**Background**
Ports are closing their water to hull cleaning that leaves fouling behind, so a port service company needs a hull cleaning underwater robot. A pilot ashore steers it from the quay to a moored ship. It removes slime, weed and young barnacles without harming the paint, and the debris goes ashore.

**Goals**
- Clean a lane at least 1.0 m wide in one pass, at 0.5 m/s.
- Follow flat plating and outward curves down to 15 m radius, on hulls of any metal.
- Swim freely in every direction, and work at 30 m depth.
- Neither sink nor rise: displacement within 2% of its own mass in sea water.
- Pass shell pieces up to 6 mm without clogging. A clogged cleaning unit must be cleared on the quay with hand tools.
- Survive touching the quay at 0.3 m/s.
- Shut off high-pressure water by itself if power fails.

**Constraints**
- At most 2.9 × 2.2 × 1.0 m without umbilical and lifting gear, and 800 kg in air. The quay crane has one hook.
- The existing shore unit and its 150 m umbilical supply 3 kV DC at up to 17 A, optical fibre, and sea water at 180 L/min and 125 bar. The return hose has a 76 mm bore, ends 3 m above the water, and the filter ashore takes 800 L/min.
- Permanent sea water, marine growth and grit.
- Four robots a year, at no more than €250,000 each to build. All special tooling together may cost €10,000.
- The maker is a small subsea workshop that cuts, machines and welds. Its routing table is 1.22 m square. It has no moulding presses.

**Design reasoning**

**What the robot must withstand**

- Lifting: I take 715 kg, and twice its weight for a snatching crane, 2 × 715 × 9.81 = 14 kN.
- Travel: water drag at 0.5 m/s is ½ × 1025 × 0.5² × 1.2 × (2.0 × 0.7) = 215 N, without the umbilical.
- Quay: 715 kg, doubled for the water it carries along, at 0.3 m/s brings 64 J.
- Depth: 30 m gives 0.3 MPa.

**Decisions**

1. **Water jets on three discs.** Brushes wear paint, and the umbilical already brings 125 bar. One disc for the whole lane would have its jets on a 560 mm radius. On a 15 m curve the plating falls away there by 560²/30,000 = 10 mm, more than half the 18 mm nozzle gap. With jets on 194 mm it is 1.3 mm. The tracks lie 365 mm apart, so the lane is 2 × 365 + 2 × 194 = 1,118 mm. The housings with skirts are 506 mm across and cannot stand in a row on that pitch, so the middle head is set back by 400 mm.

2. **Thrusters hold and drive it.** Magnets fail on aluminium hulls, and thrusters are needed for swimming anyway. Each gives 500 N. Three press-on units and two end units at 45° give 1,500 + 707 N. Less an estimated 22% for the grilles, that is 1.7 kN. The heads' springs take 1.0 kN and 0.7 kN stays on the wheels. Driven wheels would grip with only 0.2 × 0.7 kN = 140 N on slime, less than the drag. The wheels therefore run free, and four corner thrusters at 30° push ahead with 4 × 500 × cos 30° × 0.78 = 1.35 kN. A fourth press-on unit is left out: its bay takes a suction hose and an oil compensator.

3. **Heads that stand on the hull themselves.** Three twin-wheel castors under each head set the gap; they swivel, so turns do not scrub. A gimbal and a 200 mm yoke let the head give way by 35 mm and follow by 30 mm. A 15 m curve between wheels 1,810 mm apart asks for (905² − 200²)/30,000 = 26 mm. Across the curve the robot can roll right on to its lower outriggers. The upper head must then drop by about 24 mm, and by 217 × 306/30,000 = 2 mm more as its castors straddle the curve; stops at 20 mm would hold it 6 mm off the hull. Two springs of 4 N/mm, squeezed by 68 mm at 122 mm from the hinge, press with 2 × 272 × 122/198 = 335 N. With the head 26 mm down they keep 207 N each, and press with 2 × 207 × 122/192 = 263 N.

4. **Water through the middle, motor beside it.** The disc's spindle is hollow, so a geared motor stands 88 mm aside. It gives 8 N m × 70/18 = 31 N m at 797 rpm, less losses. Jets, seals and water drag ask for an estimated 29 N m. At 0.5 m/s, four nozzles at 800 rpm pass every 9.4 mm. At the 45 N m peak the teeth push with 45/0.07 = 643 N, which loads the nearer 6205 bearing with about 1.1 kN, of over 10 rated. The middle disc turns against the others.

5. **A debris path that widens inside the head.** The pump draws 800 L/min and the jets bring 180, so water flows inward under the skirts. The path is 10 mm under the skid ring, 11 mm beside it and 12 mm over the shroud. The ring comes off by three screws with the disc in place. In the 76 mm hose the water runs at 2.9 m/s. Friction over 150 m and 3 m of lift need about 1.9 bar, or 2.5 kW. At 50% efficiency that is 5.0 kW, against the bought pump's 5.5 kW (18 N m at 2,900 rpm). Heads and suction hoses come on top.

6. **A short steel heart and plastic limbs.** A moulded shell would swallow the tooling budget. A full-length steel frame would need more foam. I weld a 1.1 m frame of 316 box tube, 50 × 50, which takes the crane's pull. Four identical ribs of 50 mm HDPE reach out from it; HDPE is lighter than sea water and needs no paint. The robot hangs on its long edge, so its wheels already face the ship's side. In the lifting stem, 14 kN over 330 mm² gives 42 MPa; the pull toward the deck, while the robot is turned on to its wheels, brings an estimated 130.

7. **Guards that bend.** HDPE arches 108 × 60 mm span 1,832 mm between their feet. As a plain beam one has about 44 N/mm, so 64 J raises 2.4 kN and 9 MPa. At the joint the 5 mm splice plate takes 130 MPa, against a yield of 193. A whole arch does not fit the routing table, so each is two halves with a splice plate.

8. **Floating at 30 m.** Closed-cell PVC foam fills the gaps, and four tanks of 1.6 L trim the rest. Fuses and controls sit in two aluminium tubes 160 mm across with 8 mm walls: hoop stress is 0.3 × 80/8 = 3 MPa. The gears and the motors of thrusters and discs run in oil held 0.7 bar above the sea.

9. **Power.** At 300 V the drives and controls take 154 A, and 227 A at their peaks. The on-board DC transformer gives 165 A, and 240 A for a minute. All peaks together would be 68 kW, but 17 A at 3 kV bring only 51 kW. The control board therefore holds the joint draw to what 17 A leaves after losses, at most 154 A or 46 kW; that costs thrust in hard manoeuvres. Sending 300 V down 150 m would need a far heavier cable.

**Making**

- Frame: sawn and drilled tube, laser-cut lugs, TIG weld, passivation.
- HDPE structure: routed plate with stainless inserts for its structural screws. The 1,242 mm end bars lie across the table's diagonal.
- Bumpers and rub strips: bar, bent hot.
- Side covers: vacuum formed over a simple tool, a cheap way to a double curve.
- Floats: milled foam, sealed with paint.
- Discs, yokes, gear cases, collars: milled 6061, hard anodised.
- Gears: hobbed 42CrMo4. Head housings: spun.
- Bought: one thruster type in two hands, disc motors, pump, transformer, castors, unions, nozzles, valves, cameras, lamps.

**Cables and hoses**

- Power cables pass through windows in the ribs and end in keyed plugs at the pods.
- An aramid rope takes the umbilical's pull to a pad eye on the frame.
- Jet hoses lie in bows, so the heads can move.
- The jet valve is shut at rest and closes in 1 s. A relief valve ahead of it passes the whole flow at 150 bar.

**Assembly and service**

1. Weld the frame, with a head carrier as jig for the lugs.
2. Fit ribs, pump, transformer and the tested pods.
3. Add back plates, press-on and end thrusters, then arches.
4. Add corner floats and thrusters, bumpers, hull floats and wheels.
5. Build the heads on the bench and hang them in their yokes.
6. Lay hoses and cables, fill the oil, plug in the umbilical, close the deck, clamp on the return hose, proof-load the eye, trim in a tank.

With the deck panels off, its bands opened and its plugs drawn, a pod lifts out.

**Check against the brief**

- Lane 1.0 m: met, 1.12 m, if the robot crabs by less than 3°: the nozzles' circles overlap by only 23 mm.
- 0.5 m/s: to be tested. Water and castors take an estimated 0.6 of 1.35 kN; the umbilical's drag is open. The rest tows about 25 m of its 0.19 m sleeve broadside, so the length in the water must be worked out.
- 15 m curves: met along the travel, at most 28 of 35 mm, with the rear castors trailing outward. Across it met on the ship's side: if the robot rolls right on to its lower outriggers, the upper head drops by 26 of 30 mm. Under a curved bottom not shown: down there the springs' 263 N barely lift the head's 260 N of wet weight, so stiffer ones must go in before a test.
- Any metal hull: met, since 1.7 kN of thrust holds it on against the springs' 1.0 kN.
- Free swimming: to be tested.
- 30 m depth: to be tested; the pods' 3 MPa is low against a yield of 276, but buckling of the HDPE tanks, which creep, must be worked out first.
- Buoyancy within 2%: to be tested. The tanks trim only 0.9%; more needs foam or ballast.
- Shell 6 mm: to be tested. The gap is 10 mm on flat plating and about 7 mm on a 15 m curve, before the head bends under suction. That bend is still to be worked out; a second shim per castor adds 2 mm.
- Clearing with hand tools: met, three screws.
- Fouling off, debris ashore, paint unharmed: to be tested.
- Sea water, growth and grit: to be tested, by a long soak of joints and anodes and a grit run of the shaft seals.
- Quay at 0.3 m/s: to be tested; an arch itself stays at about 9 MPa.
- Water shut-off without power: met at the nozzles, by the valve's rest position. The relief valve spills into the sea until the pump ashore unloads; the port company must say whether it does so by itself.
- Size: met, 2.62 × 2.00 × 0.70 m, and at most about 0.86 m deep with a head hanging at its stops.
- Mass 800 kg: met at 715 kg.
- One hook: met, 715 kg on one load ring for 1.5 t.
- Supply: to be tested at rated load, since 46 kW of drives and controls from 51 kW leaves 9% for losses in umbilical and transformer. The control board's limit keeps the drives from peaking together, at 68 kW.
- Cost and tooling: not costed; quotes must settle both before release. Routed plate, repeated parts, one thruster type and standard castors serve them.

Weak spots:

- Two of the three press-on thrusters are on the lower side, so the upper wheels run about 3.5 mm clear. The upper head follows by 6 of its 30 mm.
- The disc motors and the pump have little torque to spare. This stays open: measure one of each, and fit larger motors if they fall short.
- At 800 rpm the swirl may suck each head on with 1.6 to 3.3 kN more, which its castors must carry: at most 3.6 × 217/523 = 1.5 of 2.0 kN each.
- The frame reaches about 160 MPa at its screw holes in a snatching lift, against a yield of 205; its welds are still to be calculated.

design.py (build123d, millimetres) builds the pieces and their assembly, and ends with product, the parts list, where each made piece names the folder of its shop programs. Its other words: bodies: what moves as one, the first standing still; joins: how the copies of a body hold; joints: a tree, each at 0 in the pose drawn; stops: copies that meet at the end of a range; couples: gears, screws, belts and cables; springs: their two ends; cables: drawn only; order: each copy with the way it comes from, and how far; show: about six seconds of the product at work; yearly: how many are made in a year; spec: the ratings, loads, sizes and flows of such a product; drives: what moves each axis; balances: it walks, flies, swims or balances. Part 1 of 6:

FILE: design.py
"""Robot frame: x along the body, y from the outer deck (0) to the ship's hull, z up from the middle of the body.
Sizes are given for the upper corner at +x; the other corners are its mirror images."""

import math
from contextlib import contextmanager
from functools import cache

from build123d import *


HANG = 1000  # middle of the body above the floor
HULL = 660  # the ship's plating, on which the wheels run
PITCH = {3: 0.5, 4: 0.7, 5: 0.8, 6: 1, 8: 1.25, 10: 1.5, 12: 1.75, 16: 2, 18: 2.5}  # ISO coarse threads
CLEAR = {3: 3.4, 4: 4.5, 5: 5.5, 6: 6.6, 8: 9, 10: 11, 12: 13, 16: 17}  # clearance holes
INSERTS = {8: (12, 18), 10: (16, 22), 12: (18, 30)}  # stainless threaded inserts for the HDPE: outer thread, length
G18, G18_PITCH = 9.728, 0.907  # G1/8 to ISO 228
FINE, PORT_DEEP, STUD_L = 1.5, 17, 14  # pitch of all fine threads but the M27 x 2; an M20 x 1.5 port and its stud end, to ISO 9974

# Load frame of welded box tube
TUBE, TUBE_WALL, TUBE_R, POST_WALL = 50, 4, 6, 2.5
FRAME_X, FRAME_Z = 525, 190  # middles of the end tubes and of the longerons
FRONT_Y, REAR_Y = 100, 445
FRAME_SCREWS_X, ACCESS_D = (90, 470), 20  # screw heads pass through one wall and clamp the other
ANODE_Z, ANODE_D, ANODE_T = 90, 60, 20

# Lifting tackle
LIFT_Y, PAD_T, PAD_EYE_H, PAD_HOLE = 345, 12, 32, 17
MAST, MAST_L, MAST_CAP_T, MAST_CAP_L = (40, 3, 4.5), 395, 12, 118  # box tube: width, wall, corner; it ends behind the side cover's edge
STAY, STAY_LEAN, MAST_DRAIN = (25, 2, 3), 32, 25  # from the front of the lifting beam up to the mast's head
STAY_L, MAST_TOP = (LIFT_Y - MAST[0] / 2 - FRONT_Y) / math.sin(math.radians(STAY_LEAN)), FRAME_Z + 1.5 * TUBE + MAST_L + MAST_CAP_T
STEM_D, STEM_L, STEM_THREAD, STEM_HEAD, STEM_STAY = 26, 80, 28, (48, 8, 6), (8, 50, 59)  # head: diameter, rim, flare; stay: diameter, lean, height of its upper end
STEM_STAY_L = STEM_STAY[2] / math.cos(math.radians(STEM_STAY[1]))
EYE_STUD, EYE_BASE, EYE_BARREL, EYE_H = (16, 24), (36, 6), (26, 30), 17  # the load ring's stud; its hexagon: across flats, height; the barrel that holds the link: diameter, length
LINK, LINK_HEEL = (80, 100, 16), 32  # clear width, clear length, wire; the radius of its lower corners
HOOK_EYE, HOOK_H = (26, 13), 100  # its eye: bore, wire, and height over the inside of the bowl
HOOK_RUN = [(0, 84, 16, 12), (4, 68, 19, 16), (19, 48, 22, 18), (28, 20, 23, 19), (20, -3, 24, 19), (0, -12, 24, 19), (-19, -3, 20, 17), (-27, 16, 15, 14), (-30, 38, 8, 9)]  # y, z, depth, thickness
LATCH, LATCH_PIN, LATCH_TIP = (12, 3), (-12, 70), (-21.7, 33)  # width, thickness
SLING_D, SLING_EYE, SLING_KNOT, SLING_L = 20, 22, (52, 44), 440  # one leg of the round sling; the radius of its turn; the choke: diameter, length

# Ribs
RIB_IN, RIB_T = FRAME_Z + TUBE / 2, 50
RIB_OUT, RIB_Z = RIB_IN + RIB_T, RIB_IN + RIB_T / 2
RIB_START, RIB_STEP, RIB_END = 40, 830, 1250
RIB_DEEP, RIB_TAPER = 468, (700, 770)
RIB_WINDOWS = [(100, 280, 80, 250), (240, 280, 90, 250), (444, 276, 140, 252)]  # x, y, width, height: ways for cables and hoses
BACK_Y, BACK_T = 395, 25  # rear face of the corner boxes
ROUTED_R = 9  # inside corners of routed plates

# Corner boxes
PANEL_T, PANEL_IN, PANEL_TOP, PANEL_BAY = 10, 212, 621, 848
PANEL_FLANK = [(PANEL_BAY, 450), (815, 340), (735, 281)]
PANEL_SPARE, EDGE_CHAMFER = ((1011, 569), 6), 3  # a spare hole; the broken edges at the robot's ends
SEAM = [(791, 268), (816, PANEL_IN)]  # between corner panel and middle panel
PANEL_SCREWS_X, BATTEN_SCREWS_X = (952, 1068, 1180), (900, 1030, 1055, 1170)
END_EDGE = [(1255, 223), (1255, 325), (1232, 360), (1260, 585), (1260, PANEL_TOP)]
END_INSIDE = [(1222, PANEL_TOP), (1222, 580), (1196, 355), (1217, 320), (1217, 198), (1260, 163)]
END_NOSE, END_BAR_T = (1298, 188), 40
END_IN = END_INSIDE[0][0]
END_HOLES, END_HOLE = [(z, w) for z in (250, 316) for w in (-12, 12)], (5, 12)  # spare fixings: places; diameter, depth
BATTEN, BATTEN_START = 40, 860
RAIL_Z, RAIL_T, RAIL_FRONT, RAIL_BACK = 650, 50, 20, 90
RAIL_ARM, RAIL_BOW = [(900, RAIL_BACK), (840, 130), (545, 200)], [(544, 81), (680, 33), (818, 4)]  # the arm's back edge, and the arc of its front
RAIL_RAMP, RAIL_TIP = (560, 818), (600, 652)  # the arm falls between these places to the side cover's corner; its underside and top there
BATTEN_Z = RAIL_Z - RAIL_T / 2 - BATTEN / 2
RAIL_SCREWS, BUMPER_SCREWS_X = [(960, 35), (1120, 35)], (930, 1170)
POST_T, POST_BUMPER_Y, POST_SCREWS_Z = 30, 445, (310, 430)
POST_OUTLINE = [(336, 267), (404, 267), (418, 410), (475, 465), (500, 545), (500, 676), (408, 676), (404, 580), (368, 480), (340, 380)]  # y, z
BUMPER_D, BUMPER_BEND, BUMPER_START, BUMPER_BACK, BUMPER_EDGE = 56, 80, 830, 484, 6
BUMPER_X, BUMPER_Y = END_IN + POST_T + BUMPER_D / 2, RAIL_FRONT - BUMPER_D / 2
BACK_SCREWS_X = (905, 1060)
KNEE, KNEE_X, KNEE_SCREWS_X, KNEE_SCREW = (40, 80, 6), (835, 1085), (870, 960, 1050), (24, 60)  # angle between rib and back plate: legs and wall; its bolts from the heel
KNEE_HEEL = BACK_Y - BACK_T
RIB_CLIPS, BACK_CLIP, CLIP_BORE, CLIP_EYE = [(590, 338), (750, 338)], (845, 490), 30, (18, 19)
NOSE_X, NOSE_T, NOSE_Y, NOSE_SCREWS_Y = 1235, 25, (75, 390), (130, 315)
NOSE_WINDOW = [(100, -58), (355, -85), (355, 150), (240, 182), (100, 128)]  # y, z
NOSE_POCKET, NOSE_POCKET_DEEP = [(135, -95), (135, -175), (320, -175)], 8
NOSE_HOLE, NOSE_HOLE_D = (190, -152), 18
CABLE_CLEAT_AT, CABLE_CLEAT = (685, 80), (105, 55, 25)
HOLLOW, HOLLOW_LAND = [(59, 325), (135, 275), (262, 307), (328, 385)], 7  # the rim of a flow hollow in the end face, in y and z: three arcs from the end bar to the rear post

# Middle panels
DECK_SINK, DECK_RAMP, DECK_BACK, DECK_HALF = 40, (470, 690), 70, 267
DECK_BLENDS = (100, 150)
WING_X, DECK_SCREW_X, DECK_SPOT, DECK_SPOT_Y = (115, 380, 635), 715, 28, (13, 25)
HATCH_R, HATCH_SLOT, DECK_JOINT = 175, 90, 70  # the opening for the umbilical
FAR_NOTCH = 655
BACK_POCKET, BACK_POCKET_DEEP = [(200, 0), (175, 115), (110, 195), (680, 195), (630, 0)], 18  # lightens the far panel from behind
POCKET_DEEP, POCKET_FLOOR_R, POCKET_R = 16, 8, 14
SIDE_POCKET = [(-680, 212), (-300, 212), (-350, 85), (-492, 48), (-560, 138)]  # x, z
MIDDLE_POCKET = [(-505, 22), (-400, 32), (-300, 75), (-235, 208), (-125, 208), (-125, 165)]

# Scoops
SCOOP_T, SCOOP_AT, SCOOP_FLANGE, FAR_SCOOP_FRONT = 3, (849, 34), 95, DECK_BACK + 3
SCOOP_BACK, SCOOP_END, SCOOP_SCREW = 360, 1110, (1024, 93)
SCOOP_DRAINS = [(158, 75, 10), (118, 66, 6)]  # round the near trough, along it, diameter

# Side covers, in their own frame: s runs up the slope, n out of it
COVER_KNEE, COVER_SLOPE, COVER_T, COVER_BLEND = 340, 25, 60, 36
COVER_FLAT, COVER_TWIST = 290, (545, 265, 85)  # plane out to here; x, s and lift of the corners
COVER_END = [(492, -75), (457, 60), (572, 296)]
COVER_TOP, COVER_TIP_R = 342, 28
SKIN_T, SKIN_DRAFT, SKIN_EDGE, SKIN_ROOT = 2.8, 3, 7, 3  # the skin as formed; the radii of its outer and inner corners
RELIEF_S, RELIEF_DEEP, RELIEF_R = 165, 20, 10
RELIEF_EYE, RELIEF_BOSS, RELIEF_ARM, RELIEF_ARCS, RELIEF_HIGH = 35, 88, (112, 134, 164), (195, 280), 286
COVER_POCKET_AT, COVER_POCKET, COVER_FLOOR = (335, -22), (72, 56, 12), 45
COVER_SCREW_S, CLEAT_T, CLEAT_TOP, CLEAT_NOSE, CLEAT_SCREWS_Y = COVER_POCKET_AT[1], 25, 105, 20, (150, 185)
COVER_WING, COVER_HOLE, CUSHION = (505, 271), 12, (8.4, 22, 3)  # the corners' wing screws; the holes leave the skin room to grow; washer: bore, outside, thickness
CORE_X, CORE_S, CORE_CLEAR = 440, (-50, 330), 8
COVER_LUG = [(493, 180), (524, 122), (524, 152)]  # the tongue at a rail's tip: its heel, and the throat round the cover's return
COVER_LUG_Z = RAIL_TIP[0] + CLEAT_T / 2

# Guard arches
ARCH_T, ARCH_DEEP, ARCH_KNEE, ARCH_SLOPE, ARCH_END, ARCH_BEND = 60, 108, (330, 970), 15, 992, 285
ARCH_FOOT, ARCH_SCREWS = (840, 525), [(872, 575), (960, 575)]
STRIP_T, STRIP_R, STRIP_SINK, STRIP_SCREW_X, STRIP_SCREW_U = 30, 12, 18, 220, 620
SPLICE, SPLICE_HOLES = (640, 100, 5), [(x, v) for x in (150, 290) for v in (26, 82)]
LEG_PLATE_U, LEG_BOLT, LEG_HOLES, LEG_END_HOLE = (115, 575), (44, 66), [(u, v) for u in (197, 260, 380, 443) for v in (36, 72)], (595, 40)

# Thrusters: the mouth of the duct, and the way that it faces
DUCT_D, DUCT_BORE, DUCT_L, PROP_D, PROP_PITCH = 280, 250, 120, 240, 210
MOTOR_D, MOTOR_NOSE, MOTOR_TAIL, COLLAR_BEHIND = 90, 90, 330, 150
PRESS_COLLARS = (COLLAR_BEHIND, 270)  # two, so that the thrust cannot tilt their feet
GRILLE_D, MESH, MESH_WIRE, MESH_EDGE, MESH_ROWS = 274, 28, 4, 0.5, 4  # pitch, wire, the chamfer at its ends, and wires on each side of the middle one
MESH_SET = 0.09  # how far the wires sink into each other as they are welded
MESH_CLIPS, MESH_CLIP = [(132, 0, 1), (-96, 3, 1), (-96, -3, -1)], (8, 0.8, 7)  # along a wire, its row, the screw's side; width, sheet, screw from the wire
CORNER_MOUTH, CORNER_ANGLE = (1214, 195, 479), 30
PRESS_MOUTH = (665, 12, 440)
END_MOUTH, END_ANGLE = (960, 90, 0), 45
COLLAR_T, COLLAR_WALL, COLLAR_LUG, COLLAR_SLIT, PINCH_OUT = 25, 14, (38, 32), 6.5, 26
COLLAR_PLAY, COLLAR_LEAD = 0.1, 1  # until its screw draws it shut
STRUT_HALF, STRUT_SCREW, FOOT_HALF, FOOT_SCREW = 27, 17, 40, 25
COLLAR_WINDOW = (105, 48, 74)  # in the press-on collar's leg: from the bore, width, length

# Cleaning heads, in their own frame: z from the hull, x from the hinge outward
HEAD_X, HEAD_ARM = 200, 175  # the disc's axis from the middle of the body, and from the middle of its frame tube; the tracks overlap by 27
NOZZLE_GAP, NOZZLE_AT, NOZZLE_LEAN, NOZZLE_AIM = 18, (193.5, 15), 15, 75  # the orifice: off the hull, along and beside its channel; the jet: from upright, and round from the radius
NOZZLE_HEAD, NOZZLE_STUD, NOZZLE_WELL, NOZZLE_PORT = (14, 6), 10, 22, (8.8, 14, 10)  # head: across flats, height; port: tapping drill, its depth, depth of thread
BONDED_SEAL = (10.37, 15.88, 2.03)  # for G1/8: bore, outside, thickness
DISC_D, DISC_Z, DISC_T, CHANNEL_Z, CHANNEL_D, PLUG_D, PLUG_FLAT = 430, 16, 36, 37, 18.5, 20, 212
DISC_HOLES, GALLERY_D, GALLERY_FLOOR, DISC_SCREW_R, DISC_SCREW_WELL = (150, 80), 30, 25, 33, (15, 11)
DISC_RING, DISC_GROOVE = (40, 3), (39.6, 48, 2.3)
SPINDLE_FLANGE, SPINDLE_BORE, SPINDLE_TOP, UNION_THREAD = (84, 64), 10, 234, 14
UNION_PILOT, UNION_STUD, UNION_RING, UNION_GROOVE = (16, 7), 12, (13.5, 1.5), (13.6, 2)  # pilot and groove: diameter, length
BEARING, BEARING_Z, SEAL, SEAL_Z = (25, 52, 15), (97, 147.2), (35, 52, 6), 73  # 6205
SEAL_COVER, SEAL_SCREW_R, WEAR_WALL, WEAR_W = (37, 89.4, 3), 35, 0.28, 10  # cover: bore, outside, thickness; the hard sleeves under the seals' lips
SLEEVE_D, GEAR_SEAT, GEAR_Z, GEAR_W = 31, 22, 174, 22
MODULE, TEETH, BACKLASH, PINION_BORE = 2, (70, 18), 0.2, 14
HUB_D, HUB_H, HUB_KEY_L, WHEEL_HOLES = 36, 5, 22, (43, 25)  # the wheel's boss; the circle and the size of the holes that lighten it
HUB_TOP = GEAR_Z + GEAR_W + HUB_H
WHEEL_KEY, PINION_KEY, CLIP_GROOVE = (6, 2.8), (5, 2.3), (HUB_TOP + 0.05, HUB_TOP + 1.35)  # DIN 6885: width, depth in the hub; DIN 471
GEAR_CENTRES = MODULE * sum(TEETH) / 2
RIM_Z, SHROUD, HOUSING = 22, (222, 68, 5), (247, 85, 3, 8)  # radius, underside, sheet; inside radius, inside top, wall, corner
SKID_Z, SKID_R, SKID_RAMP, SKID_TOP = 10, (223, 236), 5, SHROUD[1] + SHROUD[2]  # the skid ring: its sole, its inside and outside, the ramps on both
SKID_RIBS, SKID_RIB_D, SKID_SCREW_R, SKID_SCREW_WAYS, SKID_SCREW, SKID_WELL = 8, 26, 233, (45, 180, -45), (8, 50), 14
HEAD_PLATE_Z, HEAD_PLATE_T = HOUSING[1] + HOUSING[2], 20
PLATE_TOP = HEAD_PLATE_Z + HEAD_PLATE_T
CARTRIDGE_D, CARTRIDGE_FLANGE, CARTRIDGE_SCREW_R, CASE_PILOT, CASE_SCREW_R = 90, (150, 12), 62, 58, 34
CASE_RING, CASE_GROOVE = (78, 2), (77.6, 83.2, 1.55)  # outside the gear case's screws
CARTRIDGE_SCREWS, SMALL_ANODE, DISC_ANODE_R, ANODE_WELL = 8, (40, 12), 90, (42, 6)
CARTRIDGE_TOP, CASE_LIP, SHOULDER_D, SHOULDER_T = 162, 162.4, 46, 6  # the gear case's lip shuts the outer rings in, with 0.2 of end float
CASE_Z, CASE_FLOOR, CASE_TOP, CASE_R, CASE_WALL, LID_T, LID_LIP = 155, 10, 207.2, (86, 64), 12, 12, 2.5
LID_Z, GASKET_T = CASE_TOP + 0.8, 1  # the gasket is squeezed by a fifth
LID_TOP, LID_HOLE, LIP_PLAY, LID_SHOULDER = LID_Z + LID_T, GEAR_SEAT + 4, 0.05, 3
LID_SEAL, MOTOR_RING, MOTOR_GROOVE, OIL_PORT, NIPPLE_L = (22, 35, 6), (85, 2), (84.6, 90.2, 1.55), (28, 48), 18
DISC_MOTOR, MOTOR_PILOT, MOTOR_SCREW_R, MOTOR_GLAND = (100, 110), 50, 36, (62, 300)
UNION_D, UNION_Z, UNION_SEAL_Z, UNION_PORT_Z, UNION_LEG, UNION_FORK = 44, (248, 298), 278, 308, 44, (32, 4)  # the torque arm's fork: width, thickness
UNION_BEARING, UNION_PLAY = (30, 254, 14), 0.05
OUTLET, OUTLET_D, OUTLET_WALL, OUTLET_PLAY, OUTLET_TOP, OUTLET_EYE = 120, 63, 3, 0.4, 168, (66, 120)
EAR, TAIL_EAR, EAR_EDGE = 217, 306, 22
EARS = {"a": (EAR, -EAR), "b": (EAR, EAR), "c": (-TAIL_EAR, 0)}  # three castors round each disc set its gap, and swivel all round clear of the skirt
ROLLER_D, ROLLER_W, ROLLER_AXLE, ROLLER_WEB, ROLLER_TRAIL, ROLLER_PLAY = 50, 20, 12, 7, 18, 0.3  # twin wheels, one on each side of a web
SWIVEL_D, SWIVEL_Z, SWIVEL_PIN, SWIVEL_FLATS, SWIVEL_STUD, SHIM_T = 56, (54, 66, 76), 16, 30, (12, 20), 2  # the races: underside, ball track, top
GIMBAL_Z, GIMBAL, GIMBAL_FLAT, GIMBAL_BORE = 137, (151, 181, 20), 50, 96
PIVOT_D, PIVOT_THREAD, BUSH_D, PIVOT_GAP = 12, (10, 16), 14, 1.5  # shoulder screws to ISO 7379; the gap takes a bush's flange
HINGE_BLOCK, BLOCK_SCREW = (23, 60, 42), 20
BLOCK_X = (GIMBAL[0] + HINGE_BLOCK[0]) / 2 + PIVOT_GAP
YOKE_ARM = (GIMBAL[1] / 2 + PIVOT_GAP, GIMBAL[1] / 2 + PIVOT_GAP + HINGE_BLOCK[0])  # its inner and outer faces
YOKE_L, YOKE_SLOPE, YOKE_T, YOKE_HALF, YOKE_BAR = 200, 9, 25, 126.5, (36, 84)  # hinge to gimbal; its cross bar, from the hinge
YOKE_TOE, YOKE_HORN, STOP_ARM = 52, (48, 98), 38
HEAD_RISE, HEAD_DROP = 10, 9  # degrees of the yoke: the head gives way by 35, and follows by 30
CARRIER_T, CARRIER_BEND, CARRIER_GAP, CHEEK_R = 6, 9, 2 * (YOKE_HALF + PIVOT_GAP), 16
BRIDGE, BRIDGE_WAIST = (98, 146), (124, 45)  # along the yoke; the waist clears the union
TUBE_CORNER = (-HEAD_ARM - TUBE / 2, HULL - REAR_Y - TUBE / 2)  # the carrier's notch seats on it
LUG, LUG_Z, LUG_SCREWS = (48, 26), 221, (12, 36)
# Two springs press each head on with 340 N (250 dropped, 410 risen): they lift its 260 N of wet weight under a flat bottom, and leave the thrusters force to land the wheels.
# The jets' 155 N are borne by suction: the jet valve opens only while the pump and the discs turn.
# At 800 rpm the swirl under the shroud sucks it on with 1.6 to 3.3 kN more; shroud, head plate and rollers bear that, and the suspension none of it.
SPRING_AT, SPRING, SPRING_FITTED, BUFFER = (122, 99), (40, 4, 12, 178), 110, 20  # spring: outside, wire, coils, free length
SPRING_SEATS, BRIDGE_H = [(SPRING_AT[0], k * SPRING_AT[1]) for k in (-1, 1)], YOKE_T / 2 + SPRING_FITTED
SKIRT_BAND_Z, SKIRT_SEAM = 36, 1
SKIRT_T, SKIRT_Z, SKIRT_SLITS, SKIRT_SLIT = 3, (3, 48), 24, (4, 16)

# Wheels
WHEEL_X, WHEEL_Z, WHEEL_D, WHEEL_W, CASTOR_H, CASTOR_TRAIL = 905, 170, 200, 50, 235, 55
CASTOR_PLATE, CASTOR_HOLES = (140, 110, 4), (105, 80)
BEAM_W, BEAM_T, BEAM_SCREWS_X = 170, HULL - CASTOR_H - BACK_Y, (850, 960)
ENCODER_R, ENCODER_L, ENCODER_NOSE = 40, 22, 16  # its nose ends 2 off the magnet ring in the wheel's web
OUTRIGGER_AT, OUTRIGGER_D, OUTRIGGER_H = (916, 650), 160, 200  # on the arches' feet, 5 off flat plating

# Pump and hoses
PLANT_Y, PUMP_Z, POD_Z, COLLARS_X = 222, 70, -118, (170, 310)
PUMP_D, PUMP_END, VOLUTE_R, VOLUTE_X, INLET_END = 150, 420, 120, (-45, 55), -105
DISCHARGE_AT, DISCHARGE_END, DISCHARGE = (5, -12), -40, (76, 96)  # x, z; y; bore and outside of a 3 inch hose
MANIFOLD_D, MANIFOLD_WALL, STUB_WALL, MANIFOLD_X, PORTS_X, PORT_OUT = 90, 8, 6, (-65, -497), (-452, -HEAD_X - OUTLET), 92
MIDDLE_PORT_LEAN, UPPER_PORT_LEAN = 15, 25  # toward the middle head's outlet, and toward the back of the open bay
MANIFOLD_SLIT = (28, 4)  # lets the clamp close the pipe on the pump
HOSE_D, HOSE_ROOT, HOSE_BORE, HOSE_PITCH, HOSE_CUFF = 76, 69, OUTLET_D - 0.5, 14, 40
SLEEVE_PATH = [(-100, -12, -88, 88), (-125, -95, -122, 92), (-140, -215, -205, 78), (-148, -340, -275, 88), (-196, -463, -367, 82), (-250, -583, -455, 99), (-313, -729, -535, 97), (-365, -884, -604, 98), (-410, -1030, -660, 97)]  # x, y, z, radius
HOSE_TIE = (25, 1.5)  # webbing, sewn into the sleeve under the strap: width, thickness
DISCHARGE_PATH, STRAP_AT = [(-12, -135, -36), (-55, -248, -96), (-108, -330, -185), (-150, -385, -280)], 20
UPPER_HOSE = [(-447, 356, 174), (-488, 355, 294), (-589, 353, 343), (-613, 350, 411), (-581, 347, 463), (-432, 358, 471), (-300, 359, 474)]  # no bend is tighter than its bore
LOWER_HOSE = [(-452, 235, -200), (-462, 290, -380), (-480, 325, -560), (-455, 312, -730), (-345, 300, -822), (-172, 300, -850), (-47, 300, -832), (34, 295, -762), (66, 285, -690)]
LOWER_HOSE_END = Vector(2, -1, 9).normalized()
BALL_AT, BALL_D, BALL_ROD = (-343, 242, 422), 176, 310
PLANT_SCREWS = [(x, y) for x in COLLARS_X for y in (300, 375)]
PLANT_BOLTS = [(x, REAR_Y) for x in COLLARS_X]  # through a rear longeron and its rib
TRANSFORMER_X, TRANSFORMER_Y, TRANSFORMER_H = (76, 402), (262, 610), 402  # a tank of 44 litres
TRANSFORMER_GLANDS = [(100, 368), (100, 326), (100, 284), (240, 326)]
TRANSFORMER_EARTHS, TRANSFORMER_PORT, UMBILICAL_PLUG = [(255, 372), (220, 372)], (110, 70), (38, 80)
RING_TERMINAL, TERMINAL_BARREL, TOOTHED_WASHER = (8.4, 15, 1.5), (13, 10, 10), (8.4, 15, 0.8)  # bore, outside, thickness; offset, diameter, height
JET_ENDS, JET_BLOCK, JET_GALLERY, JET_PORTS = (-165, 90), (50, 70), 40, (36, -36)
INLET_THREAD, INLET_PITCH, INLET_STUD, INLET_DEEP = 27, 2, 16, 19  # the whip's and the relief valve's ports, to ISO 9974
VALVE_X, VALVE_PORT, VALVE_BASE, VALVE_SCREW = -104, (18, 17), (90, 50, 18), (36, 17)  # ports: from its middle, bore; screws: from its middle
VALVE_RING, VALVE_GROOVE = (22, 2.5), (21.6, 28.2, 1.9)
JET_ANODE = (0, JET_BLOCK[0] / 2, -22)
TAIL_L, WHIP_END_L, VALVE_L, VALVE_GLAND, RELIEF_VALVE, SENSOR_L, PUMP_GLAND = 40, 45, 110, (32, 90), (36, 100, 16), 70, 14
COMPENSATOR_AT, COMPENSATOR, COMPENSATOR_FEET = (1140, 82, -160), (100, 104), 70
CANISTER, CANISTER_OUT, CANISTER_POST = (66, 122), 46, (50, 108)  # the far end's upright compensator: diameter, height; its axis beside the foot; the post that carries it
MAIN_AT, MAIN, MAIN_SCREWS = (-295, 480, 460), (130, 320), [(x, z) for x in (30, 120) for z in (-18, 18)]  # the transformer's compensator in the open bay: middle; diameter, length
MAIN_TRAP = (-10, 56, 140)  # along it, diameter, height over its axis
BRACKET_Y, BRACKET_T, BRACKET_BEND, BRACKET_TOE = 400, 5, 8, 466  # its foot reaches back over the frame
BRACKET = [(-335, 300), (-190, 312), (-190, 360), (-290, 425), (-382, 490), (-368, 614), (-340, 620), (-275, 590), (-215, 530), (-110, 495), (-110, 300)]  # its upright, in x and z
BRACKET_CLIP = (-325, 578)
OIL_HOLE = (905, 24)  # the oil hose passes through the rib
OIL_BLOCK_AT, OIL_BLOCK, OIL_BLOCK_FEET, OIL_WAYS, OIL_PITCH = (525, 235), (126, 20, 20), 73, 7, 17
LAMP_SCREWS_X, LAMP, CAMERA, CAMERA_FEET, GLAND_L = (1095, 1115), (56, 80, 45), (64, 110, -30), 45, 10  # diameter, length, and the back from the foot

# Pods
POD_X, POD_D, POD_WALL, POD_L, POD_BORE = {-1: 250, 1: 280}, 160, 8, 280, 146
POD_MOUTH, POD_LEAD = (149, 11), 4  # the O-rings pass the screw holes free, and meet the bore on a cone
CAP_T, CAP_SPIGOT, CAP_HOLLOW, CAP_SCREW, CAP_GROOVES, CAP_GROOVE = 15, 34, 116, 6.5, (17, 25), (141, 4.15)
SOCKET_R, SOCKET_L, SOCKET_BORE, SOCKET_KEY, MATED_L = 45, 24, 13, 5, 50
TRAY, TRAY_SLOT, TRAY_FUNNEL = (130, 3), 5, 2
TRAY_EAR, TRAY_SCREW, TRAY_BEND, POD_EARTH, PROBE_R = (56, 69, 17), (63, 11), 3, (-45, 45), 65  # an ear: from, to, height
TRAY_END = POD_L / 2 - CAP_SPIGOT
SADDLE_ARC, SADDLE_LIP, POD_OUT, BAND_SCREW = (-114, 20), (5, 15), 157, 100  # the seat; the lip's thickness and width; the way out to the deck and the band's screw, from +y toward +z
BOND_LINK, BOND_SCREW, BOND_WASHER, POD_ANODE, POD_ANODE_AT = (11, 2.5), 7, (5.3, 10, 0.6), (16, 40, 8), (67, 45)  # link: width, thickness; anode: diameter, length, stud; its radius and angle
MODULES = {"Attitude sensor": (19, 28, 58), "Insulation monitor": (-15, 36, 90), "Network switch": (70, 70, 80), "Converter": (-67, 64, 76)}  # place along the tray, length, width; the converter lies next to the ears
BOARD, BOARD_CORNER, BOARD_HOLE, BOARD_HOLES = (190, 124, 2), 3, 3.2, (110, 114)
BOARD_SHIFT, STANDOFF, MODULE_SCREW, MODULE_H = 6, 8, 24, 25
# Pin 1 of each plug, from its board's middle, with y downward as on the layout
FUSE_STUDS = {"+300V": [(-84, -48), (-84, -33)], "GND": [(-84, 10), (-84, 24)], "EARTH": [(-84, 41)]}
FUSE_PLUGS = [(20.5 * k - 61, 5) for k in range(8)]
FUSE_BUS_PLUGS = [(19 * k - 72, 48) for k in range(len(FUSE_PLUGS) + 1)]  # the last one leads to the other board
CONTROL_PLUGS = {"24V in": (-80, -42), "LAMP1": (-16, -42), "LAMP2": (6, -42), "VALVE": (28, -42), "CAMERA1": (50, -29), "CAMERA2": (60.5, -29), "SWITCH": (71, -29),
                 "LINK": (-44.5, 50), "BUS": (-20.5, 50), "ATTITUDE": (2, 50), "ENCODER": (66, 40), "MONITOR": (66, 26), "PRESSURE": (66, 15), "DEPTH": (66, 4), "LEAK1": (66, -7), "LEAK2": (66, -18)}

# Buoyancy of closed-cell PVC foam
SLAB = 98
CORNER_FLOAT, CORNER_FLOAT_SCREW, SCALLOP_D = ((850, 55), (RIB_END - SLAB, 329)), (1000, CORNER_MOUTH[1]), 296
WEDGE, WEDGE_LAYERS, WEDGE_RODS = [(560, 185), (685, 185), (810, 310), (810, 420), (735, 460), (735, 600), (560, 600)], 5, [(600, 300), (680, 370)]
HULL_FLOAT_ROOT, HULL_FLOAT_T, HULL_FLOAT_LAYERS = [(480, 285), (740, 285), (830, 345)], 72, 3
BAY_FLOAT = [*HULL_FLOAT_ROOT, (1130, 345), (1130, 460), (1175, 520), (1175, 680), (1005, 680), (1005, 520), (830, 520), (830, 685), (480, 685)]  # behind the open bay, which needs no tunnel
HULL_FLOAT = [*BAY_FLOAT[:-2], (830, 680), (785, 725), (480, 725)]
FAR_HULL_FLOAT = [*HULL_FLOAT_ROOT, (1075, 345), (1075, 285), (1210, 285), (1210, 680), *HULL_FLOAT[7:]]  # bears the pump and the two side heads
TUNNEL_D, HULL_FLOAT_SCREWS = 270, [(870, 490), (1090, 440)]
SIDE_FLOAT, SIDE_FLOAT_SCREWS = ((20, 425), (470, 610)), [(x, 515) for x in COLLARS_X]  # on the transformer's lid
TANK_AT, TANK_D, TANK_WALL, TANK_L, TANK_CAP = (915, 425), 110, 6.6, 230, 26
FILL_D, FILL_L = 12, 25

CORNERS = [(-1, 1), (-1, -1), (1, 1), (1, -1)]  # end and side: near upper, near lower, far upper, far lower
UPPER, LOWER, NEAR, FAR = CORNERS[::2], CORNERS[1::2], CORNERS[:2], CORNERS[2:]
PRESS_CORNERS = CORNERS[1:]  # the near upper bay holds a float in place of a thruster
X, Y, Z = Vector(1, 0, 0), Vector(0, 1, 0), Vector(0, 0, 1)
ON = (Align.CENTER, Align.CENTER, Align.MIN)
CUT = Mode.SUBTRACT


def polar(radius, angle):
    return radius * math.cos(math.radians(angle)), radius * math.sin(math.radians(angle))


def ring_of(radius, count, start=0.0):
    return [polar(radius, start + 360 * k / count) for k in range(count)]


def both_ways(half):
    """An outline that is symmetric about its first axis, from its upper half."""
    return [*half, *[(u, -v) for u, v in reversed(half) if v]]


CORNER_WAY = Vector(polar(1, CORNER_ANGLE)[0], 0, -polar(1, CORNER_ANGLE)[1])
CORNER_ACROSS = Y.cross(CORNER_WAY)
END_WAY = -Vector(*polar(1, END_ANGLE))
END_ACROSS = Vector(*polar(1, END_ANGLE - 90))
MIDDLE_PORT, UPPER_PORT = (Vector(0, *polar(1, lean)) for lean in (MIDDLE_PORT_LEAN, UPPER_PORT_LEAN))
STUBS = {"upper": (0, UPPER_PORT), "lower": (0, -Z), "middle": (1, MIDDLE_PORT)}  # on the suction manifold: which of its places, and which way
CORNER_GRIP = Vector(CORNER_MOUTH) - CORNER_WAY * COLLAR_BEHIND
END_GRIP = Vector(END_MOUTH) - END_WAY * COLLAR_BEHIND
CORNER_FEET = [(p.X, p.Z) for p in (CORNER_GRIP + CORNER_ACROSS * k * STRUT_SCREW for k in (-1, 1))]
END_FEET = [(p.X, p.Y) for p in (END_GRIP + END_ACROSS * k * STRUT_SCREW for k in (-1, 1))]
PRESS_FEET = [(PRESS_MOUTH[0] + k * FOOT_SCREW, PRESS_MOUTH[1] + behind) for behind in PRESS_COLLARS for k in (-1, 1)]
PLANT_FEET = [(x, PLANT_Y + k * FOOT_SCREW) for x in COLLARS_X for k in (-1, 1)]
COMPENSATOR_SCREWS = [(p.X, p.Y) for p in (Vector(COMPENSATOR_AT) + END_WAY * k * COMPENSATOR_FEET for k in (-1, 1))]
OIL_BLOCK_SCREWS = [(OIL_BLOCK_AT[0], OIL_BLOCK_AT[1] + k * OIL_BLOCK_FEET) for k in (-1, 1)]
BALL_SEAT = (-BALL_AT[0], BALL_AT[1])
COVER_PLANE = Plane((0, DECK_SINK, COVER_KNEE), x_dir=X, z_dir=(0, *polar(1, 180 - COVER_SLOPE)))
LEG_PLANE = Plane((*ARCH_KNEE, 0), x_dir=(*polar(1, -ARCH_SLOPE), 0), z_dir=-Z)  # u along an arch's leg, v down from its top edge
LEG_L = (ARCH_END - ARCH_KNEE[0]) / math.cos(math.radians(ARCH_SLOPE))
LID_SCREWS = [*[polar(CASE_R[0] - CASE_WALL / 2, a) for a in (76, 128, 180, -128, -76)], *[(GEAR_CENTRES + u, v) for u, v in (polar(CASE_R[1] - CASE_WALL / 2, a) for a in (75, 25, -25, -75))]]
YOKE = Pos(0, 0, GIMBAL_Z) * Rot(0, YOKE_SLOPE, 0) * Pos(-YOKE_L, 0, 0)  # about its hinge, in the head's frame
SKID_SCREWS = [polar(SKID_SCREW_R, a) for a in SKID_SCREW_WAYS]
GRILLE_SCREWS = [(row * MESH + side * MESH_CLIP[2], y) for y, row, side in MESH_CLIPS]
MOTOR_SCREWS = [(GEAR_CENTRES + u, v) for u, v in ring_of(MOTOR_SCREW_R, 4, 45)]


def on_cover(s, n):
    p = COVER_PLANE.from_local_coords((0, s, n))
    return p.Y, p.Z


def on_leg(u, v):
    p = LEG_PLANE.from_local_coords((u, v, 0))
    return p.X, p.Y


# ---------------------------------------------------------------- features


def at(origin, way=Z, x=None):
    return Location(Plane(origin=Vector(origin), x_dir=x, z_dir=way))


def drill(mouths, way, d, depth, mode=CUT):
    """Plain holes that start at the mouths and run the given way."""
    with Locations(*[at(mouth, way) for mouth in mouths]):
        Cylinder(d / 2, depth, align=ON, mode=mode)


def boss(feet, way, d, height):
    drill(feet, way, d, height, Mode.ADD)


def blind(mouths, way, d, depth):
    """Drilled holes that end in the drill's point."""
    drill(mouths, way, d, depth)
    with Locations(*[at(Vector(mouth) + Vector(way) * depth, way) for mouth in mouths]):
        Cone(d / 2, 0, 0.3 * d, align=ON, mode=CUT)


def tap(mouths, way, d, depth):
    """Blind tapped holes, drilled three pitches deeper than their thread."""
    drill(mouths, way, d, depth)
    blind([Vector(mouth) + Vector(way) * depth for mouth in mouths], way, round(d - PITCH[d] + 0.01, 1), 3 * PITCH[d])


def edge_seats(name):
    """Blind tapped holes for a piece's M8 inserts."""
    for mouths, way in edge_inserts(name):
        tap(mouths, way, INSERTS[8][0], INSERTS[8][1] + 3)


def socket(key, top, depth):
    """The hexagon socket in a head whose top lies at the given height."""
    with BuildSketch(Plane.XY.offset(top)) as hexagon:
        RegularPolygon(key / 2, 6, major_radius=False)
    extrude(hexagon.sketch, amount=-depth, mode=CUT)


def through(centres, d):
    """Round holes cut in a plate's sketch, so that they run right through it."""
    with Locations(*centres):
        Circle(d / 2, mode=CUT)


def outline(points, outside=0.0, inside=0.0):
    """A polygon with its outside and inside corners rounded."""
    area = sum(a[0] * b[1] - a[1] * b[0] for a, b in zip(points, [*points[1:], points[0]]))
    points = list(points if area > 0 else reversed(points))
    with BuildSketch() as shape:
        Polygon(*points, align=None)
        for a, b, c in zip([points[-1], *points], points, [*points[1:], points[0]]):
            turn = (b[0] - a[0]) * (c[1] - b[1]) - (b[1] - a[1]) * (c[0] - b[0])
            if turn and (radius := outside if turn > 0 else inside):
                fillet(shape.vertices().sort_by_distance((*b, 0))[0], radius)
    return shape.sketch


def turned(profile):
    """The section of a round piece, from its radii and heights."""
    return Plane.XZ * outline(profile)


def bullet(d, low, high, edge=0.5):
    """Radii and heights of a plain round with both edges broken."""
    return [(d / 2 - edge, low), (d / 2, low + edge), (d / 2, high - edge), (d / 2 - edge, high)]


def make_ring(bore, outside, high, low=0.0):
    with BuildPart() as ring:
        with BuildSketch(Plane.XY.offset(low)):
            Circle(outside / 2)
            Circle(bore / 2, mode=CUT)
        extrude(amount=high - low)
    return ring.part


# ---------------------------------------------------------------- load frame


def box_tube(length, holes=(), d=0.0, access=0.0, size=(TUBE, TUBE_WALL, TUBE_R)):
    wide, wall, corner = size
    with BuildPart() as tube:
        with BuildSketch():
            RectangleRounded(wide, wide, corner)
            RectangleRounded(wide - 2 * wall, wide - 2 * wall, corner - wall, mode=CUT)
        extrude(amount=length / 2, both=True)
        for z in holes:
            drill([(wide / 2, 0, z)], -X, d, wide / 2)
            drill([(-wide / 2, 0, z)], X, access or d, wide / 2)
    return tube.part


def make_longeron():
    return box_tube(2 * FRAME_X + TUBE, [*[k * x for x in FRAME_SCREWS_X for k in (-1, 1)], *[-x for x, _ in PLANT_BOLTS]], CLEAR[12], ACCESS_D)


def make_frame_post():
    return box_tube(REAR_Y - FRONT_Y - TUBE, [0], CLEAR[8], size=(TUBE, POST_WALL, TUBE_R))  # the hole lets it flood and drain


def make_cross_tube():
    return box_tube(2 * FRAME_Z - TUBE, [-ANODE_Z, ANODE_Z], CLEAR[8], ACCESS_D)


def make_lifting_beam():
    return box_tube(REAR_Y - FRONT_Y + TUBE - 10)


def make_mast():
    """Carries the lifting stem up to the side cover's edge."""
    return box_tube(MAST_L, [MAST_DRAIN - MAST_L / 2], CLEAR[6], size=MAST)


def make_mast_stay():
    """Mitred to the lifting beam and to the mast. It takes the pull toward the deck, 3.1 kN, while the robot is turned on to or off its wheels."""
    with BuildPart() as stay:
        add(box_tube(STAY_L + 2 * STAY[0], [MAST_DRAIN - STAY_L / 2], CLEAR[4], size=STAY))
        split(bisect_by=Plane((0, 0, -STAY_L / 2), z_dir=Z.rotate(Axis.Y, -STAY_LEAN)))
        split(bisect_by=Plane((0, 0, STAY_L / 2), z_dir=-X.rotate(Axis.Y, -STAY_LEAN)))
    return stay.part


def make_mast_cap():
    """It reaches toward the deck for the foot of the stem's stay."""
    with BuildPart() as cap:
        with BuildSketch():
            with Locations((0, (TUBE - MAST_CAP_L) / 2)):
                RectangleRounded(TUBE, MAST_CAP_L, TUBE_R)
        extrude(amount=MAST_CAP_T)
    return cap.part


def stem_profile():
    d, rim, flare = STEM_HEAD
    return [(STEM_D / 2 - 0.5, 0), (STEM_D / 2, 0.5), (STEM_D / 2, STEM_L - rim - flare), (d / 2, STEM_L - rim), (d / 2, STEM_L - 1.5), (d / 2 - 1.5, STEM_L)]


def make_lifting_stem():
    """Its head seats the load ring."""
    with BuildPart() as stem:
        revolve(turned([(0, 0), *stem_profile(), (0, STEM_L)]), Axis.Z)
        tap([(0, 0, STEM_L)], -Z, EYE_STUD[0], STEM_THREAD)
    return stem.part


def make_stem_stay():
    """Mitred to the mast's cap and to the stem."""
    d, lean, _ = STEM_STAY
    with BuildPart() as stay:
        Cylinder(d / 2, STEM_STAY_L + 2 * d)
        split(bisect_by=Plane((0, 0, -STEM_STAY_L / 2), z_dir=Z.rotate(Axis.Y, -lean)))
        split(bisect_by=Plane((0, 0, STEM_STAY_L / 2), z_dir=-X.rotate(Axis.Y, -lean)))
    return stay.part


def make_pad_eye():
    """About its hole; it stands across a tube, from wall to wall."""
    with BuildPart() as eye:
        with BuildSketch():
            Rectangle(TUBE, PAD_EYE_H, align=(Align.CENTER, Align.MAX))
            Circle(TUBE / 2)
            through([(0, 0)], PAD_HOLE)
        extrude(amount=PAD_T / 2, both=True)
    return eye.part


def make_frame_lug():
    """Stands on a tube along x."""
    with BuildPart() as lug:
        with BuildSketch():
            Rectangle(*LUG, align=(Align.MIN, Align.CENTER))
            through([(x, 0) for x in LUG_SCREWS], 8)
        extrude(amount=PAD_T / 2, both=True)
    return lug.part


def from_hinge(x, z):
    """A place in the head's frame, along and above the yoke."""
    p = (YOKE.inverse() * Pos(x, 0, z)).position
    return p.X, p.Z


def drop_stop():
    """The screw whose head the yoke's horn meets."""
    p = (Rot(0, HEAD_DROP, 0) * Pos(-STOP_ARM, 0, (YOKE_T + CAP_HEADS[8][0]) / 2)).position
    return p.X, p.Z


def cheek_outline(top):
    """Seats on two faces of the frame tube, passes under the rib, and rises to the bridge."""
    (x, z), heel, high = TUBE_CORNER, TUBE_CORNER[0] - LUG[0], LUG_Z + LUG[1] / 2
    seat = from_hinge(x, z)
    armpit = (BRIDGE[0], seat[1] + (BRIDGE[0] - seat[0]) * math.tan(math.radians(YOKE_SLOPE)))
    corners = [(BRIDGE[1], CHEEK_R), (CHEEK_R, -CHEEK_R), (-CHEEK_R, -CHEEK_R), from_hinge(heel, z), from_hinge(heel, high), from_hinge(x, high), seat, armpit]
    with BuildSketch() as cheek:
        add(outline([*corners, (BRIDGE[0], top), (BRIDGE[1], top)]))
        fillet([v for v in cheek.vertices() if v.Y < top - 1], 4)
        through([drop_stop(), *[from_hinge(x - u, LUG_Z) for u in LUG_SCREWS]], CLEAR[8])
    return cheek.sketch


def bridge_cuts():
    waist, half = BRIDGE_WAIST
    with BuildSketch() as cuts:
        add(outline(both_ways([(waist, half), (waist + 30, half + 30)]), 4))
        with Locations(*SPRING_SEATS):
            Circle(CLEAR[8] / 2)
    return cuts.sketch


def make_head_carrier():
    """Two cheeks about the yoke's hinge, bent down from the bridge that the springs stand under."""
    half = CARRIER_GAP / 2
    with BuildPart() as carrier:
        with BuildSketch(Plane.YZ):
            RectangleRounded(2 * (half + CARRIER_T), 2 * (BRIDGE_H + CARRIER_T), CARRIER_BEND + CARRIER_T)
            RectangleRounded(2 * half, 2 * BRIDGE_H, CARRIER_BEND, mode=CUT)
        extrude(amount=YOKE_L, both=True)
        extrude(Plane.XZ * cheek_outline(BRIDGE_H + 2 * CARRIER_T), amount=CARRIER_GAP, both=True, mode=Mode.INTERSECT)
        extrude(Plane.XY.offset(BRIDGE_H) * bridge_cuts(), amount=CARRIER_T, dir=Z, mode=CUT)
        drill([(0, -half - CARRIER_T, 0)], Y, BUSH_D, 2 * (half + CARRIER_T))
    return carrier.part

# ---------------------------------------------------------------- ribs and corner boxes


def edge_inserts(name):
    """The mouths of the inserts in a piece's edges, and the ways that they run."""
    return {
        "Rib": [([*[(x, DECK_BACK) for x in (*WING_X, DECK_SCREW_X)], *[(x, PANEL_T) for x in PANEL_SCREWS_X]], Y), ([(END_INSIDE[3][0], PANEL_T + END_BAR_T / 2)], -X),
                ([(x, BACK_Y) for x in (*BEAM_SCREWS_X, *LAMP_SCREWS_X)], -Y)],
        "Batten": [([(END_IN, 0)], -X)],
        "Bumper": [([(x, RAIL_FRONT) for x in BUMPER_SCREWS_X], -Y), ([(END_IN + POST_T, POST_BUMPER_Y)], X)],
        "Back plate": [([(x, RIB_OUT) for x in BACK_SCREWS_X], Y), ([(END_IN, z) for z in POST_SCREWS_Z], -X)],
        "Nose plate": [([(y, side * RIB_IN) for y in NOSE_SCREWS_Y], Y * -side) for side in (-1, 1)],
        "Cover cleat": [([(y, RIB_OUT) for y in CLEAT_SCREWS_Y], Y), ([on_cover(COVER_SCREW_S, -COVER_FLOOR - SKIN_T)], Vector(*polar(1, -COVER_SLOPE)))],
        "Arch half": [([(STRIP_SCREW_X, ARCH_KNEE[1])], -Y), ([on_leg(STRIP_SCREW_U, 0)], LEG_PLANE.y_dir)],
    }[name]


def make_rib():
    ledge, step = PANEL_T + END_BAR_T + ROUTED_R + 1, END_INSIDE[3][0]
    with BuildPart() as rib:
        with BuildSketch():
            add(outline([(RIB_START, DECK_BACK), (RIB_STEP, DECK_BACK), (RIB_STEP, PANEL_T), (step, PANEL_T), (step, ledge), (RIB_END, ledge), (RIB_END, BACK_Y),
                         (RIB_TAPER[1], BACK_Y), (RIB_TAPER[0], RIB_DEEP), (RIB_START, RIB_DEEP)], inside=ROUTED_R))
            for x, y, width, height in RIB_WINDOWS:
                with Locations((x, y)):
                    RectangleRounded(width, height, 25, mode=CUT)
            through([(x, y) for x in FRAME_SCREWS_X for y in (FRONT_Y, REAR_Y)], INSERTS[12][0])
            through([CORNER_FLOAT_SCREW], INSERTS[10][0])
            through([SCOOP_SCREW, *COMPENSATOR_SCREWS, *OIL_BLOCK_SCREWS, *RIB_CLIPS], 6)
            through([OIL_HOLE, *[(x, KNEE_HEEL - KNEE_SCREW[0]) for x in KNEE_SCREWS_X]], CLEAR[8])
            through([BALL_SEAT], 16)
            through(PLANT_BOLTS, CLEAR[12])
            through(WEDGE_RODS, CLEAR[10])
            through([*PLANT_FEET, *PLANT_SCREWS, *PRESS_FEET, *END_FEET, *[(COVER_POCKET_AT[0], y) for y in CLEAT_SCREWS_Y],
                     *[(x, BACK_Y - BACK_T / 2) for x in BACK_SCREWS_X]], CLEAR[8])
        extrude(amount=RIB_T / 2, both=True)
        with Locations(*[at((NOSE_X, y, k * RIB_T / 2), Z * k) for y in NOSE_SCREWS_Y for k in (-1, 1)]):
            CounterSinkHole(CLEAR[8] / 2, STRIP_SINK / 2, RIB_T / 2, 90)  # these heads lie under the flow fairing
        edge_seats("Rib")
    return rib.part


def make_corner_panel():
    with BuildPart() as panel:
        with BuildSketch():
            with BuildLine():
                Polyline(PANEL_FLANK[2], (PANEL_FLANK[2][0], SEAM[0][1]), *SEAM, (END_EDGE[0][0], PANEL_IN), *END_EDGE[1:], (PANEL_BAY, PANEL_TOP), PANEL_FLANK[0])
                ThreePointArc(*PANEL_FLANK)
            make_face()
            through([*[(x, RIB_Z) for x in PANEL_SCREWS_X], *[(x, BATTEN_Z) for x in BATTEN_SCREWS_X], *CORNER_FEET], CLEAR[8])
            through([PANEL_SPARE[0]], PANEL_SPARE[1])
        extrude(amount=PANEL_T / 2, both=True)
        fillet([panel.edges().filter_by(Axis.Z).sort_by_distance((*p, 0))[0] for p in (SEAM[0], END_EDGE[2])], ROUTED_R)
        chamfer([edge for edge in panel.edges().filter_by(Plane.XY) if edge.center().X > END_IN], EDGE_CHAMFER)
    return panel.part


def make_end_bar():
    with BuildPart() as bar:
        extrude(outline([*both_ways([END_NOSE, *END_EDGE, *END_INSIDE])], inside=ROUTED_R), amount=END_BAR_T / 2, both=True)
        chamfer(bar.edges().filter_by(Plane.XY), EDGE_CHAMFER)
        drill([(END_NOSE[0], k * z, 0) for z in (RIB_Z, BATTEN_Z) for k in (-1, 1)], -X, CLEAR[8], END_NOSE[0] - END_INSIDE[3][0])
        blind([(END_EDGE[0][0], k * z, w) for z, w in END_HOLES for k in (-1, 1)], -X, *END_HOLE)
    return bar.part


def make_batten():
    with BuildPart() as batten:
        with BuildSketch(Plane.YZ.offset(BATTEN_START)):
            Rectangle(BATTEN, BATTEN)
        extrude(amount=END_IN - BATTEN_START)
        drill([(x, -BATTEN / 2, 0) for x in BATTEN_SCREWS_X], Y, INSERTS[8][0], BATTEN)
        drill([(x, y - PANEL_T - BATTEN / 2, -BATTEN / 2) for x, y in RAIL_SCREWS], Z, INSERTS[8][0], BATTEN)
        edge_seats("Batten")
    return batten.part


def rail_outline():
    tip, (middle, way), (heel, *throat) = BUMPER_X - BUMPER_D / 2, lug_nose(), COVER_LUG
    nose = [tuple(middle + Z.cross(way) * k * CLEAT_T / 2)[:2] for k in (-1, 1)]
    notch, root = (RAIL_BOW[0][0], throat[-1][1]), (RAIL_BOW[-1][0], RAIL_FRONT)
    with BuildSketch() as plan:
        with BuildLine():
            Polyline(RAIL_BOW[-1], root, (tip, RAIL_FRONT), (tip, RAIL_BACK), *RAIL_ARM, heel, *nose, *throat, notch, RAIL_BOW[0])
            ThreePointArc(*RAIL_BOW)
        make_face()
        fillet([plan.vertices().sort_by_distance((*p, 0))[0] for p in (root, RAIL_ARM[0], throat[-1], notch)], ROUTED_R)
        fillet(plan.vertices().sort_by_distance((tip, RAIL_FRONT, 0))[0], BUMPER_BEND - BUMPER_D / 2 + 1)
    return plan.sketch


def rail_ramp(side):
    """The foot and the head of the ramp in a rail's top (1) or underside (-1), in x and z."""
    return list(zip(RAIL_RAMP, (RAIL_TIP[side > 0], RAIL_Z + side * RAIL_T / 2)))


def cleat_seat():
    """On the ramp of a rail's top."""
    foot, head = (Vector(x, CABLE_CLEAT_AT[1], z) for x, z in rail_ramp(1))
    return Plane(foot + (head - foot) * ((CABLE_CLEAT_AT[0] - foot.X) / (head.X - foot.X)), x_dir=head - foot, z_dir=(head - foot).cross(Y))


def make_rail():
    """Its arm runs flush into the side cover's corner, and a tongue reaches round the cover's return to take the wing screw."""
    seam, ledge, (nose, way), seat = RAIL_BOW[0][0], RAIL_TIP[0] + CLEAT_T, lug_nose(), cleat_seat()
    side = [(0, RAIL_TIP[0]), *rail_ramp(-1), (BUMPER_X, RAIL_Z - RAIL_T / 2), (BUMPER_X, RAIL_Z + RAIL_T / 2), *rail_ramp(1)[::-1], (seam, RAIL_TIP[1]), (seam, ledge), (0, ledge)]
    with BuildPart() as rail:
        extrude(Plane.XY.offset(RAIL_Z) * rail_outline(), amount=2 * RAIL_T, both=True)
        extrude(Plane.XZ * outline(side), amount=BACK_Y, both=True, mode=Mode.INTERSECT)
        drill([(*p, RAIL_Z + RAIL_T / 2) for p in RAIL_SCREWS], -Z, CLEAR[8], RAIL_T)
        drill([(x, RAIL_BACK, RAIL_Z) for x in BUMPER_SCREWS_X], -Y, CLEAR[8], RAIL_BACK - RAIL_FRONT)
        for mouth, out in ((nose, way), (seat.origin, seat.z_dir)):
            tap([mouth], -out, INSERTS[8][0], INSERTS[8][1] + 3)
    return rail.part


def other_hand(part):
    with BuildPart() as other:
        add(part)
        mirror(about=Plane.YZ, mode=Mode.REPLACE)
    return other.part


def make_left_rail():
    return other_hand(make_rail())


def make_cable_cleat():
    long, high, thick = CABLE_CLEAT
    with BuildPart() as cleat:
        with BuildSketch():
            Rectangle(long, high, align=(Align.CENTER, Align.MIN))
            with Locations((-long / 4, high), (long / 4, high)):
                SlotOverall(44, 18, rotation=90, mode=CUT)
        extrude(amount=thick / 2, both=True)
        drill([(0, 0, 0)], Y, CLEAR[8], high)
    return cleat.part


def make_bumper():
    with BuildPart() as bumper:
        with BuildLine():
            FilletPolyline((BUMPER_START, BUMPER_Y), (BUMPER_X, BUMPER_Y), (BUMPER_X, BUMPER_BACK), radius=BUMPER_BEND)
        with BuildSketch(Plane((BUMPER_START, BUMPER_Y, 0), z_dir=X)):
            Circle(BUMPER_D / 2)
        sweep()
        chamfer([edge for end in bumper.faces().filter_by(GeomType.PLANE) for edge in end.edges()], BUMPER_EDGE)
        edge_seats("Bumper")
    return bumper.part


def make_rear_post():
    with BuildPart() as post:
        with BuildSketch():
            add(outline(POST_OUTLINE, 12, 60))
            through([(POST_BUMPER_Y, RAIL_Z), *[(BACK_Y - BACK_T / 2, z) for z in POST_SCREWS_Z]], CLEAR[8])
        extrude(amount=POST_T / 2, both=True)
    return post.part


def make_back_plate():
    with BuildPart() as plate:
        with BuildSketch():
            add(outline([(RIB_STEP, RIB_OUT), (END_IN, RIB_OUT), (END_IN, PANEL_TOP), (RIB_STEP, PANEL_TOP)]))
            through(CORNER_FEET, CLEAR[8])
            through(ARCH_SCREWS, CLEAR[12])
            through([TANK_AT], CLEAR[10])
            through(HULL_FLOAT_SCREWS, INSERTS[10][0])
            through([(x, RIB_OUT + KNEE_SCREW[1]) for x in KNEE_SCREWS_X], CLEAR[8])
            through([BACK_CLIP], 6)
        extrude(amount=BACK_T / 2, both=True)
        edge_seats("Back plate")
    return plate.part


def make_knee():
    """Takes the knocks of an arch from its back plate into the rib. It lies along z, with its heel on the axis."""
    (foot, leg, wall), middle = KNEE, sum(KNEE_X) / 2
    with BuildPart() as knee:
        extrude(outline([(0, 0), (foot, 0), (foot, wall), (wall, wall), (wall, leg), (0, leg)]), amount=KNEE_X[1] - middle, both=True)
        drill([(KNEE_SCREW[0], 0, x - middle) for x in KNEE_SCREWS_X], Y, CLEAR[8], wall)
        drill([(0, KNEE_SCREW[1], x - middle) for x in KNEE_SCREWS_X], X, CLEAR[8], wall)
    return knee.part


def make_nose_plate():
    with BuildPart() as plate:
        with BuildSketch():
            add(outline(both_ways([(NOSE_Y[0], RIB_IN), (NOSE_Y[1], RIB_IN)])))
            add(outline(NOSE_WINDOW, 45), mode=CUT)
            through([NOSE_HOLE], NOSE_HOLE_D)
        extrude(amount=NOSE_T / 2, both=True)
        extrude(Plane.XY.offset(-NOSE_T / 2) * outline(NOSE_POCKET, 6), amount=NOSE_POCKET_DEEP, mode=CUT)
        edge_seats("Nose plate")
    return plate.part


# ---------------------------------------------------------------- deck


def deck_section(sunk=0.0, back=DECK_BACK):
    """The middle panels seen along z: level at the ends, ramped, and sunk in the middle."""
    slope = math.atan2(DECK_SINK, DECK_RAMP[1] - DECK_RAMP[0])
    low, high = (x + sunk * math.tan(slope / 2) for x in DECK_RAMP)
    with BuildSketch() as section:
        Polygon(*[(k * x, y) for k, half in ((1, 1), (-1, -1)) for x, y in [(low, DECK_SINK + sunk), (high, sunk), (RIB_STEP, sunk), (RIB_STEP, back)][::half]], align=None)
        fillet([v for v in section.vertices() if abs(abs(v.X) - low) < 0.01], DECK_BLENDS[0] + sunk)
        fillet([v for v in section.vertices() if abs(abs(v.X) - high) < 0.01], DECK_BLENDS[1] - sunk)
    return section.sketch


def deck_fixings(end):
    """Holes and spot faces for the wing screws and the two sunk screws."""
    for side in (-1, 1):
        drill([(end * x, 0, side * RIB_Z) for x in (*WING_X, DECK_SCREW_X)], Y, CLEAR[8], DECK_BACK)
        for x, y in zip((WING_X[2], DECK_SCREW_X), DECK_SPOT_Y):
            drill([(end * x, 0, side * RIB_Z)], Y, DECK_SPOT, y)


def near_deck_outline():
    tip = -SEAM[1][0] + 2
    with BuildSketch() as plan:
        add(outline(both_ways([(DECK_JOINT, PANEL_IN), (DECK_JOINT, DECK_HALF), (-SEAM[0][0] + 2, DECK_HALF), (tip, PANEL_IN)])[1:-1]))
        with Locations((0, 0)):
            RectangleRounded(2 * HATCH_SLOT, 2 * PANEL_IN, ROUTED_R, mode=CUT)
            Circle(HATCH_R, mode=CUT)
        with Locations((-SCOOP_AT[0], 0)):
            Ellipse((RIB_IN + 2) / math.sin(math.radians(END_ANGLE)), RIB_IN + 2, mode=CUT)
    return plan.sketch


def far_deck_outline():
    tip = SEAM[1][0] - 2
    with BuildSketch() as plan:
        with BuildLine():
            Polyline((tip, RIB_IN), (SEAM[0][0] - 2, DECK_HALF), (DECK_JOINT + 2, DECK_HALF), (DECK_JOINT + 2, -DECK_HALF), (SEAM[0][0] - 2, -DECK_HALF), (tip, -RIB_IN))
            ThreePointArc((tip, -RIB_IN), (FAR_NOTCH, 0), (tip, RIB_IN))
        make_face()
        Circle(HATCH_R, mode=CUT)
    return plan.sketch
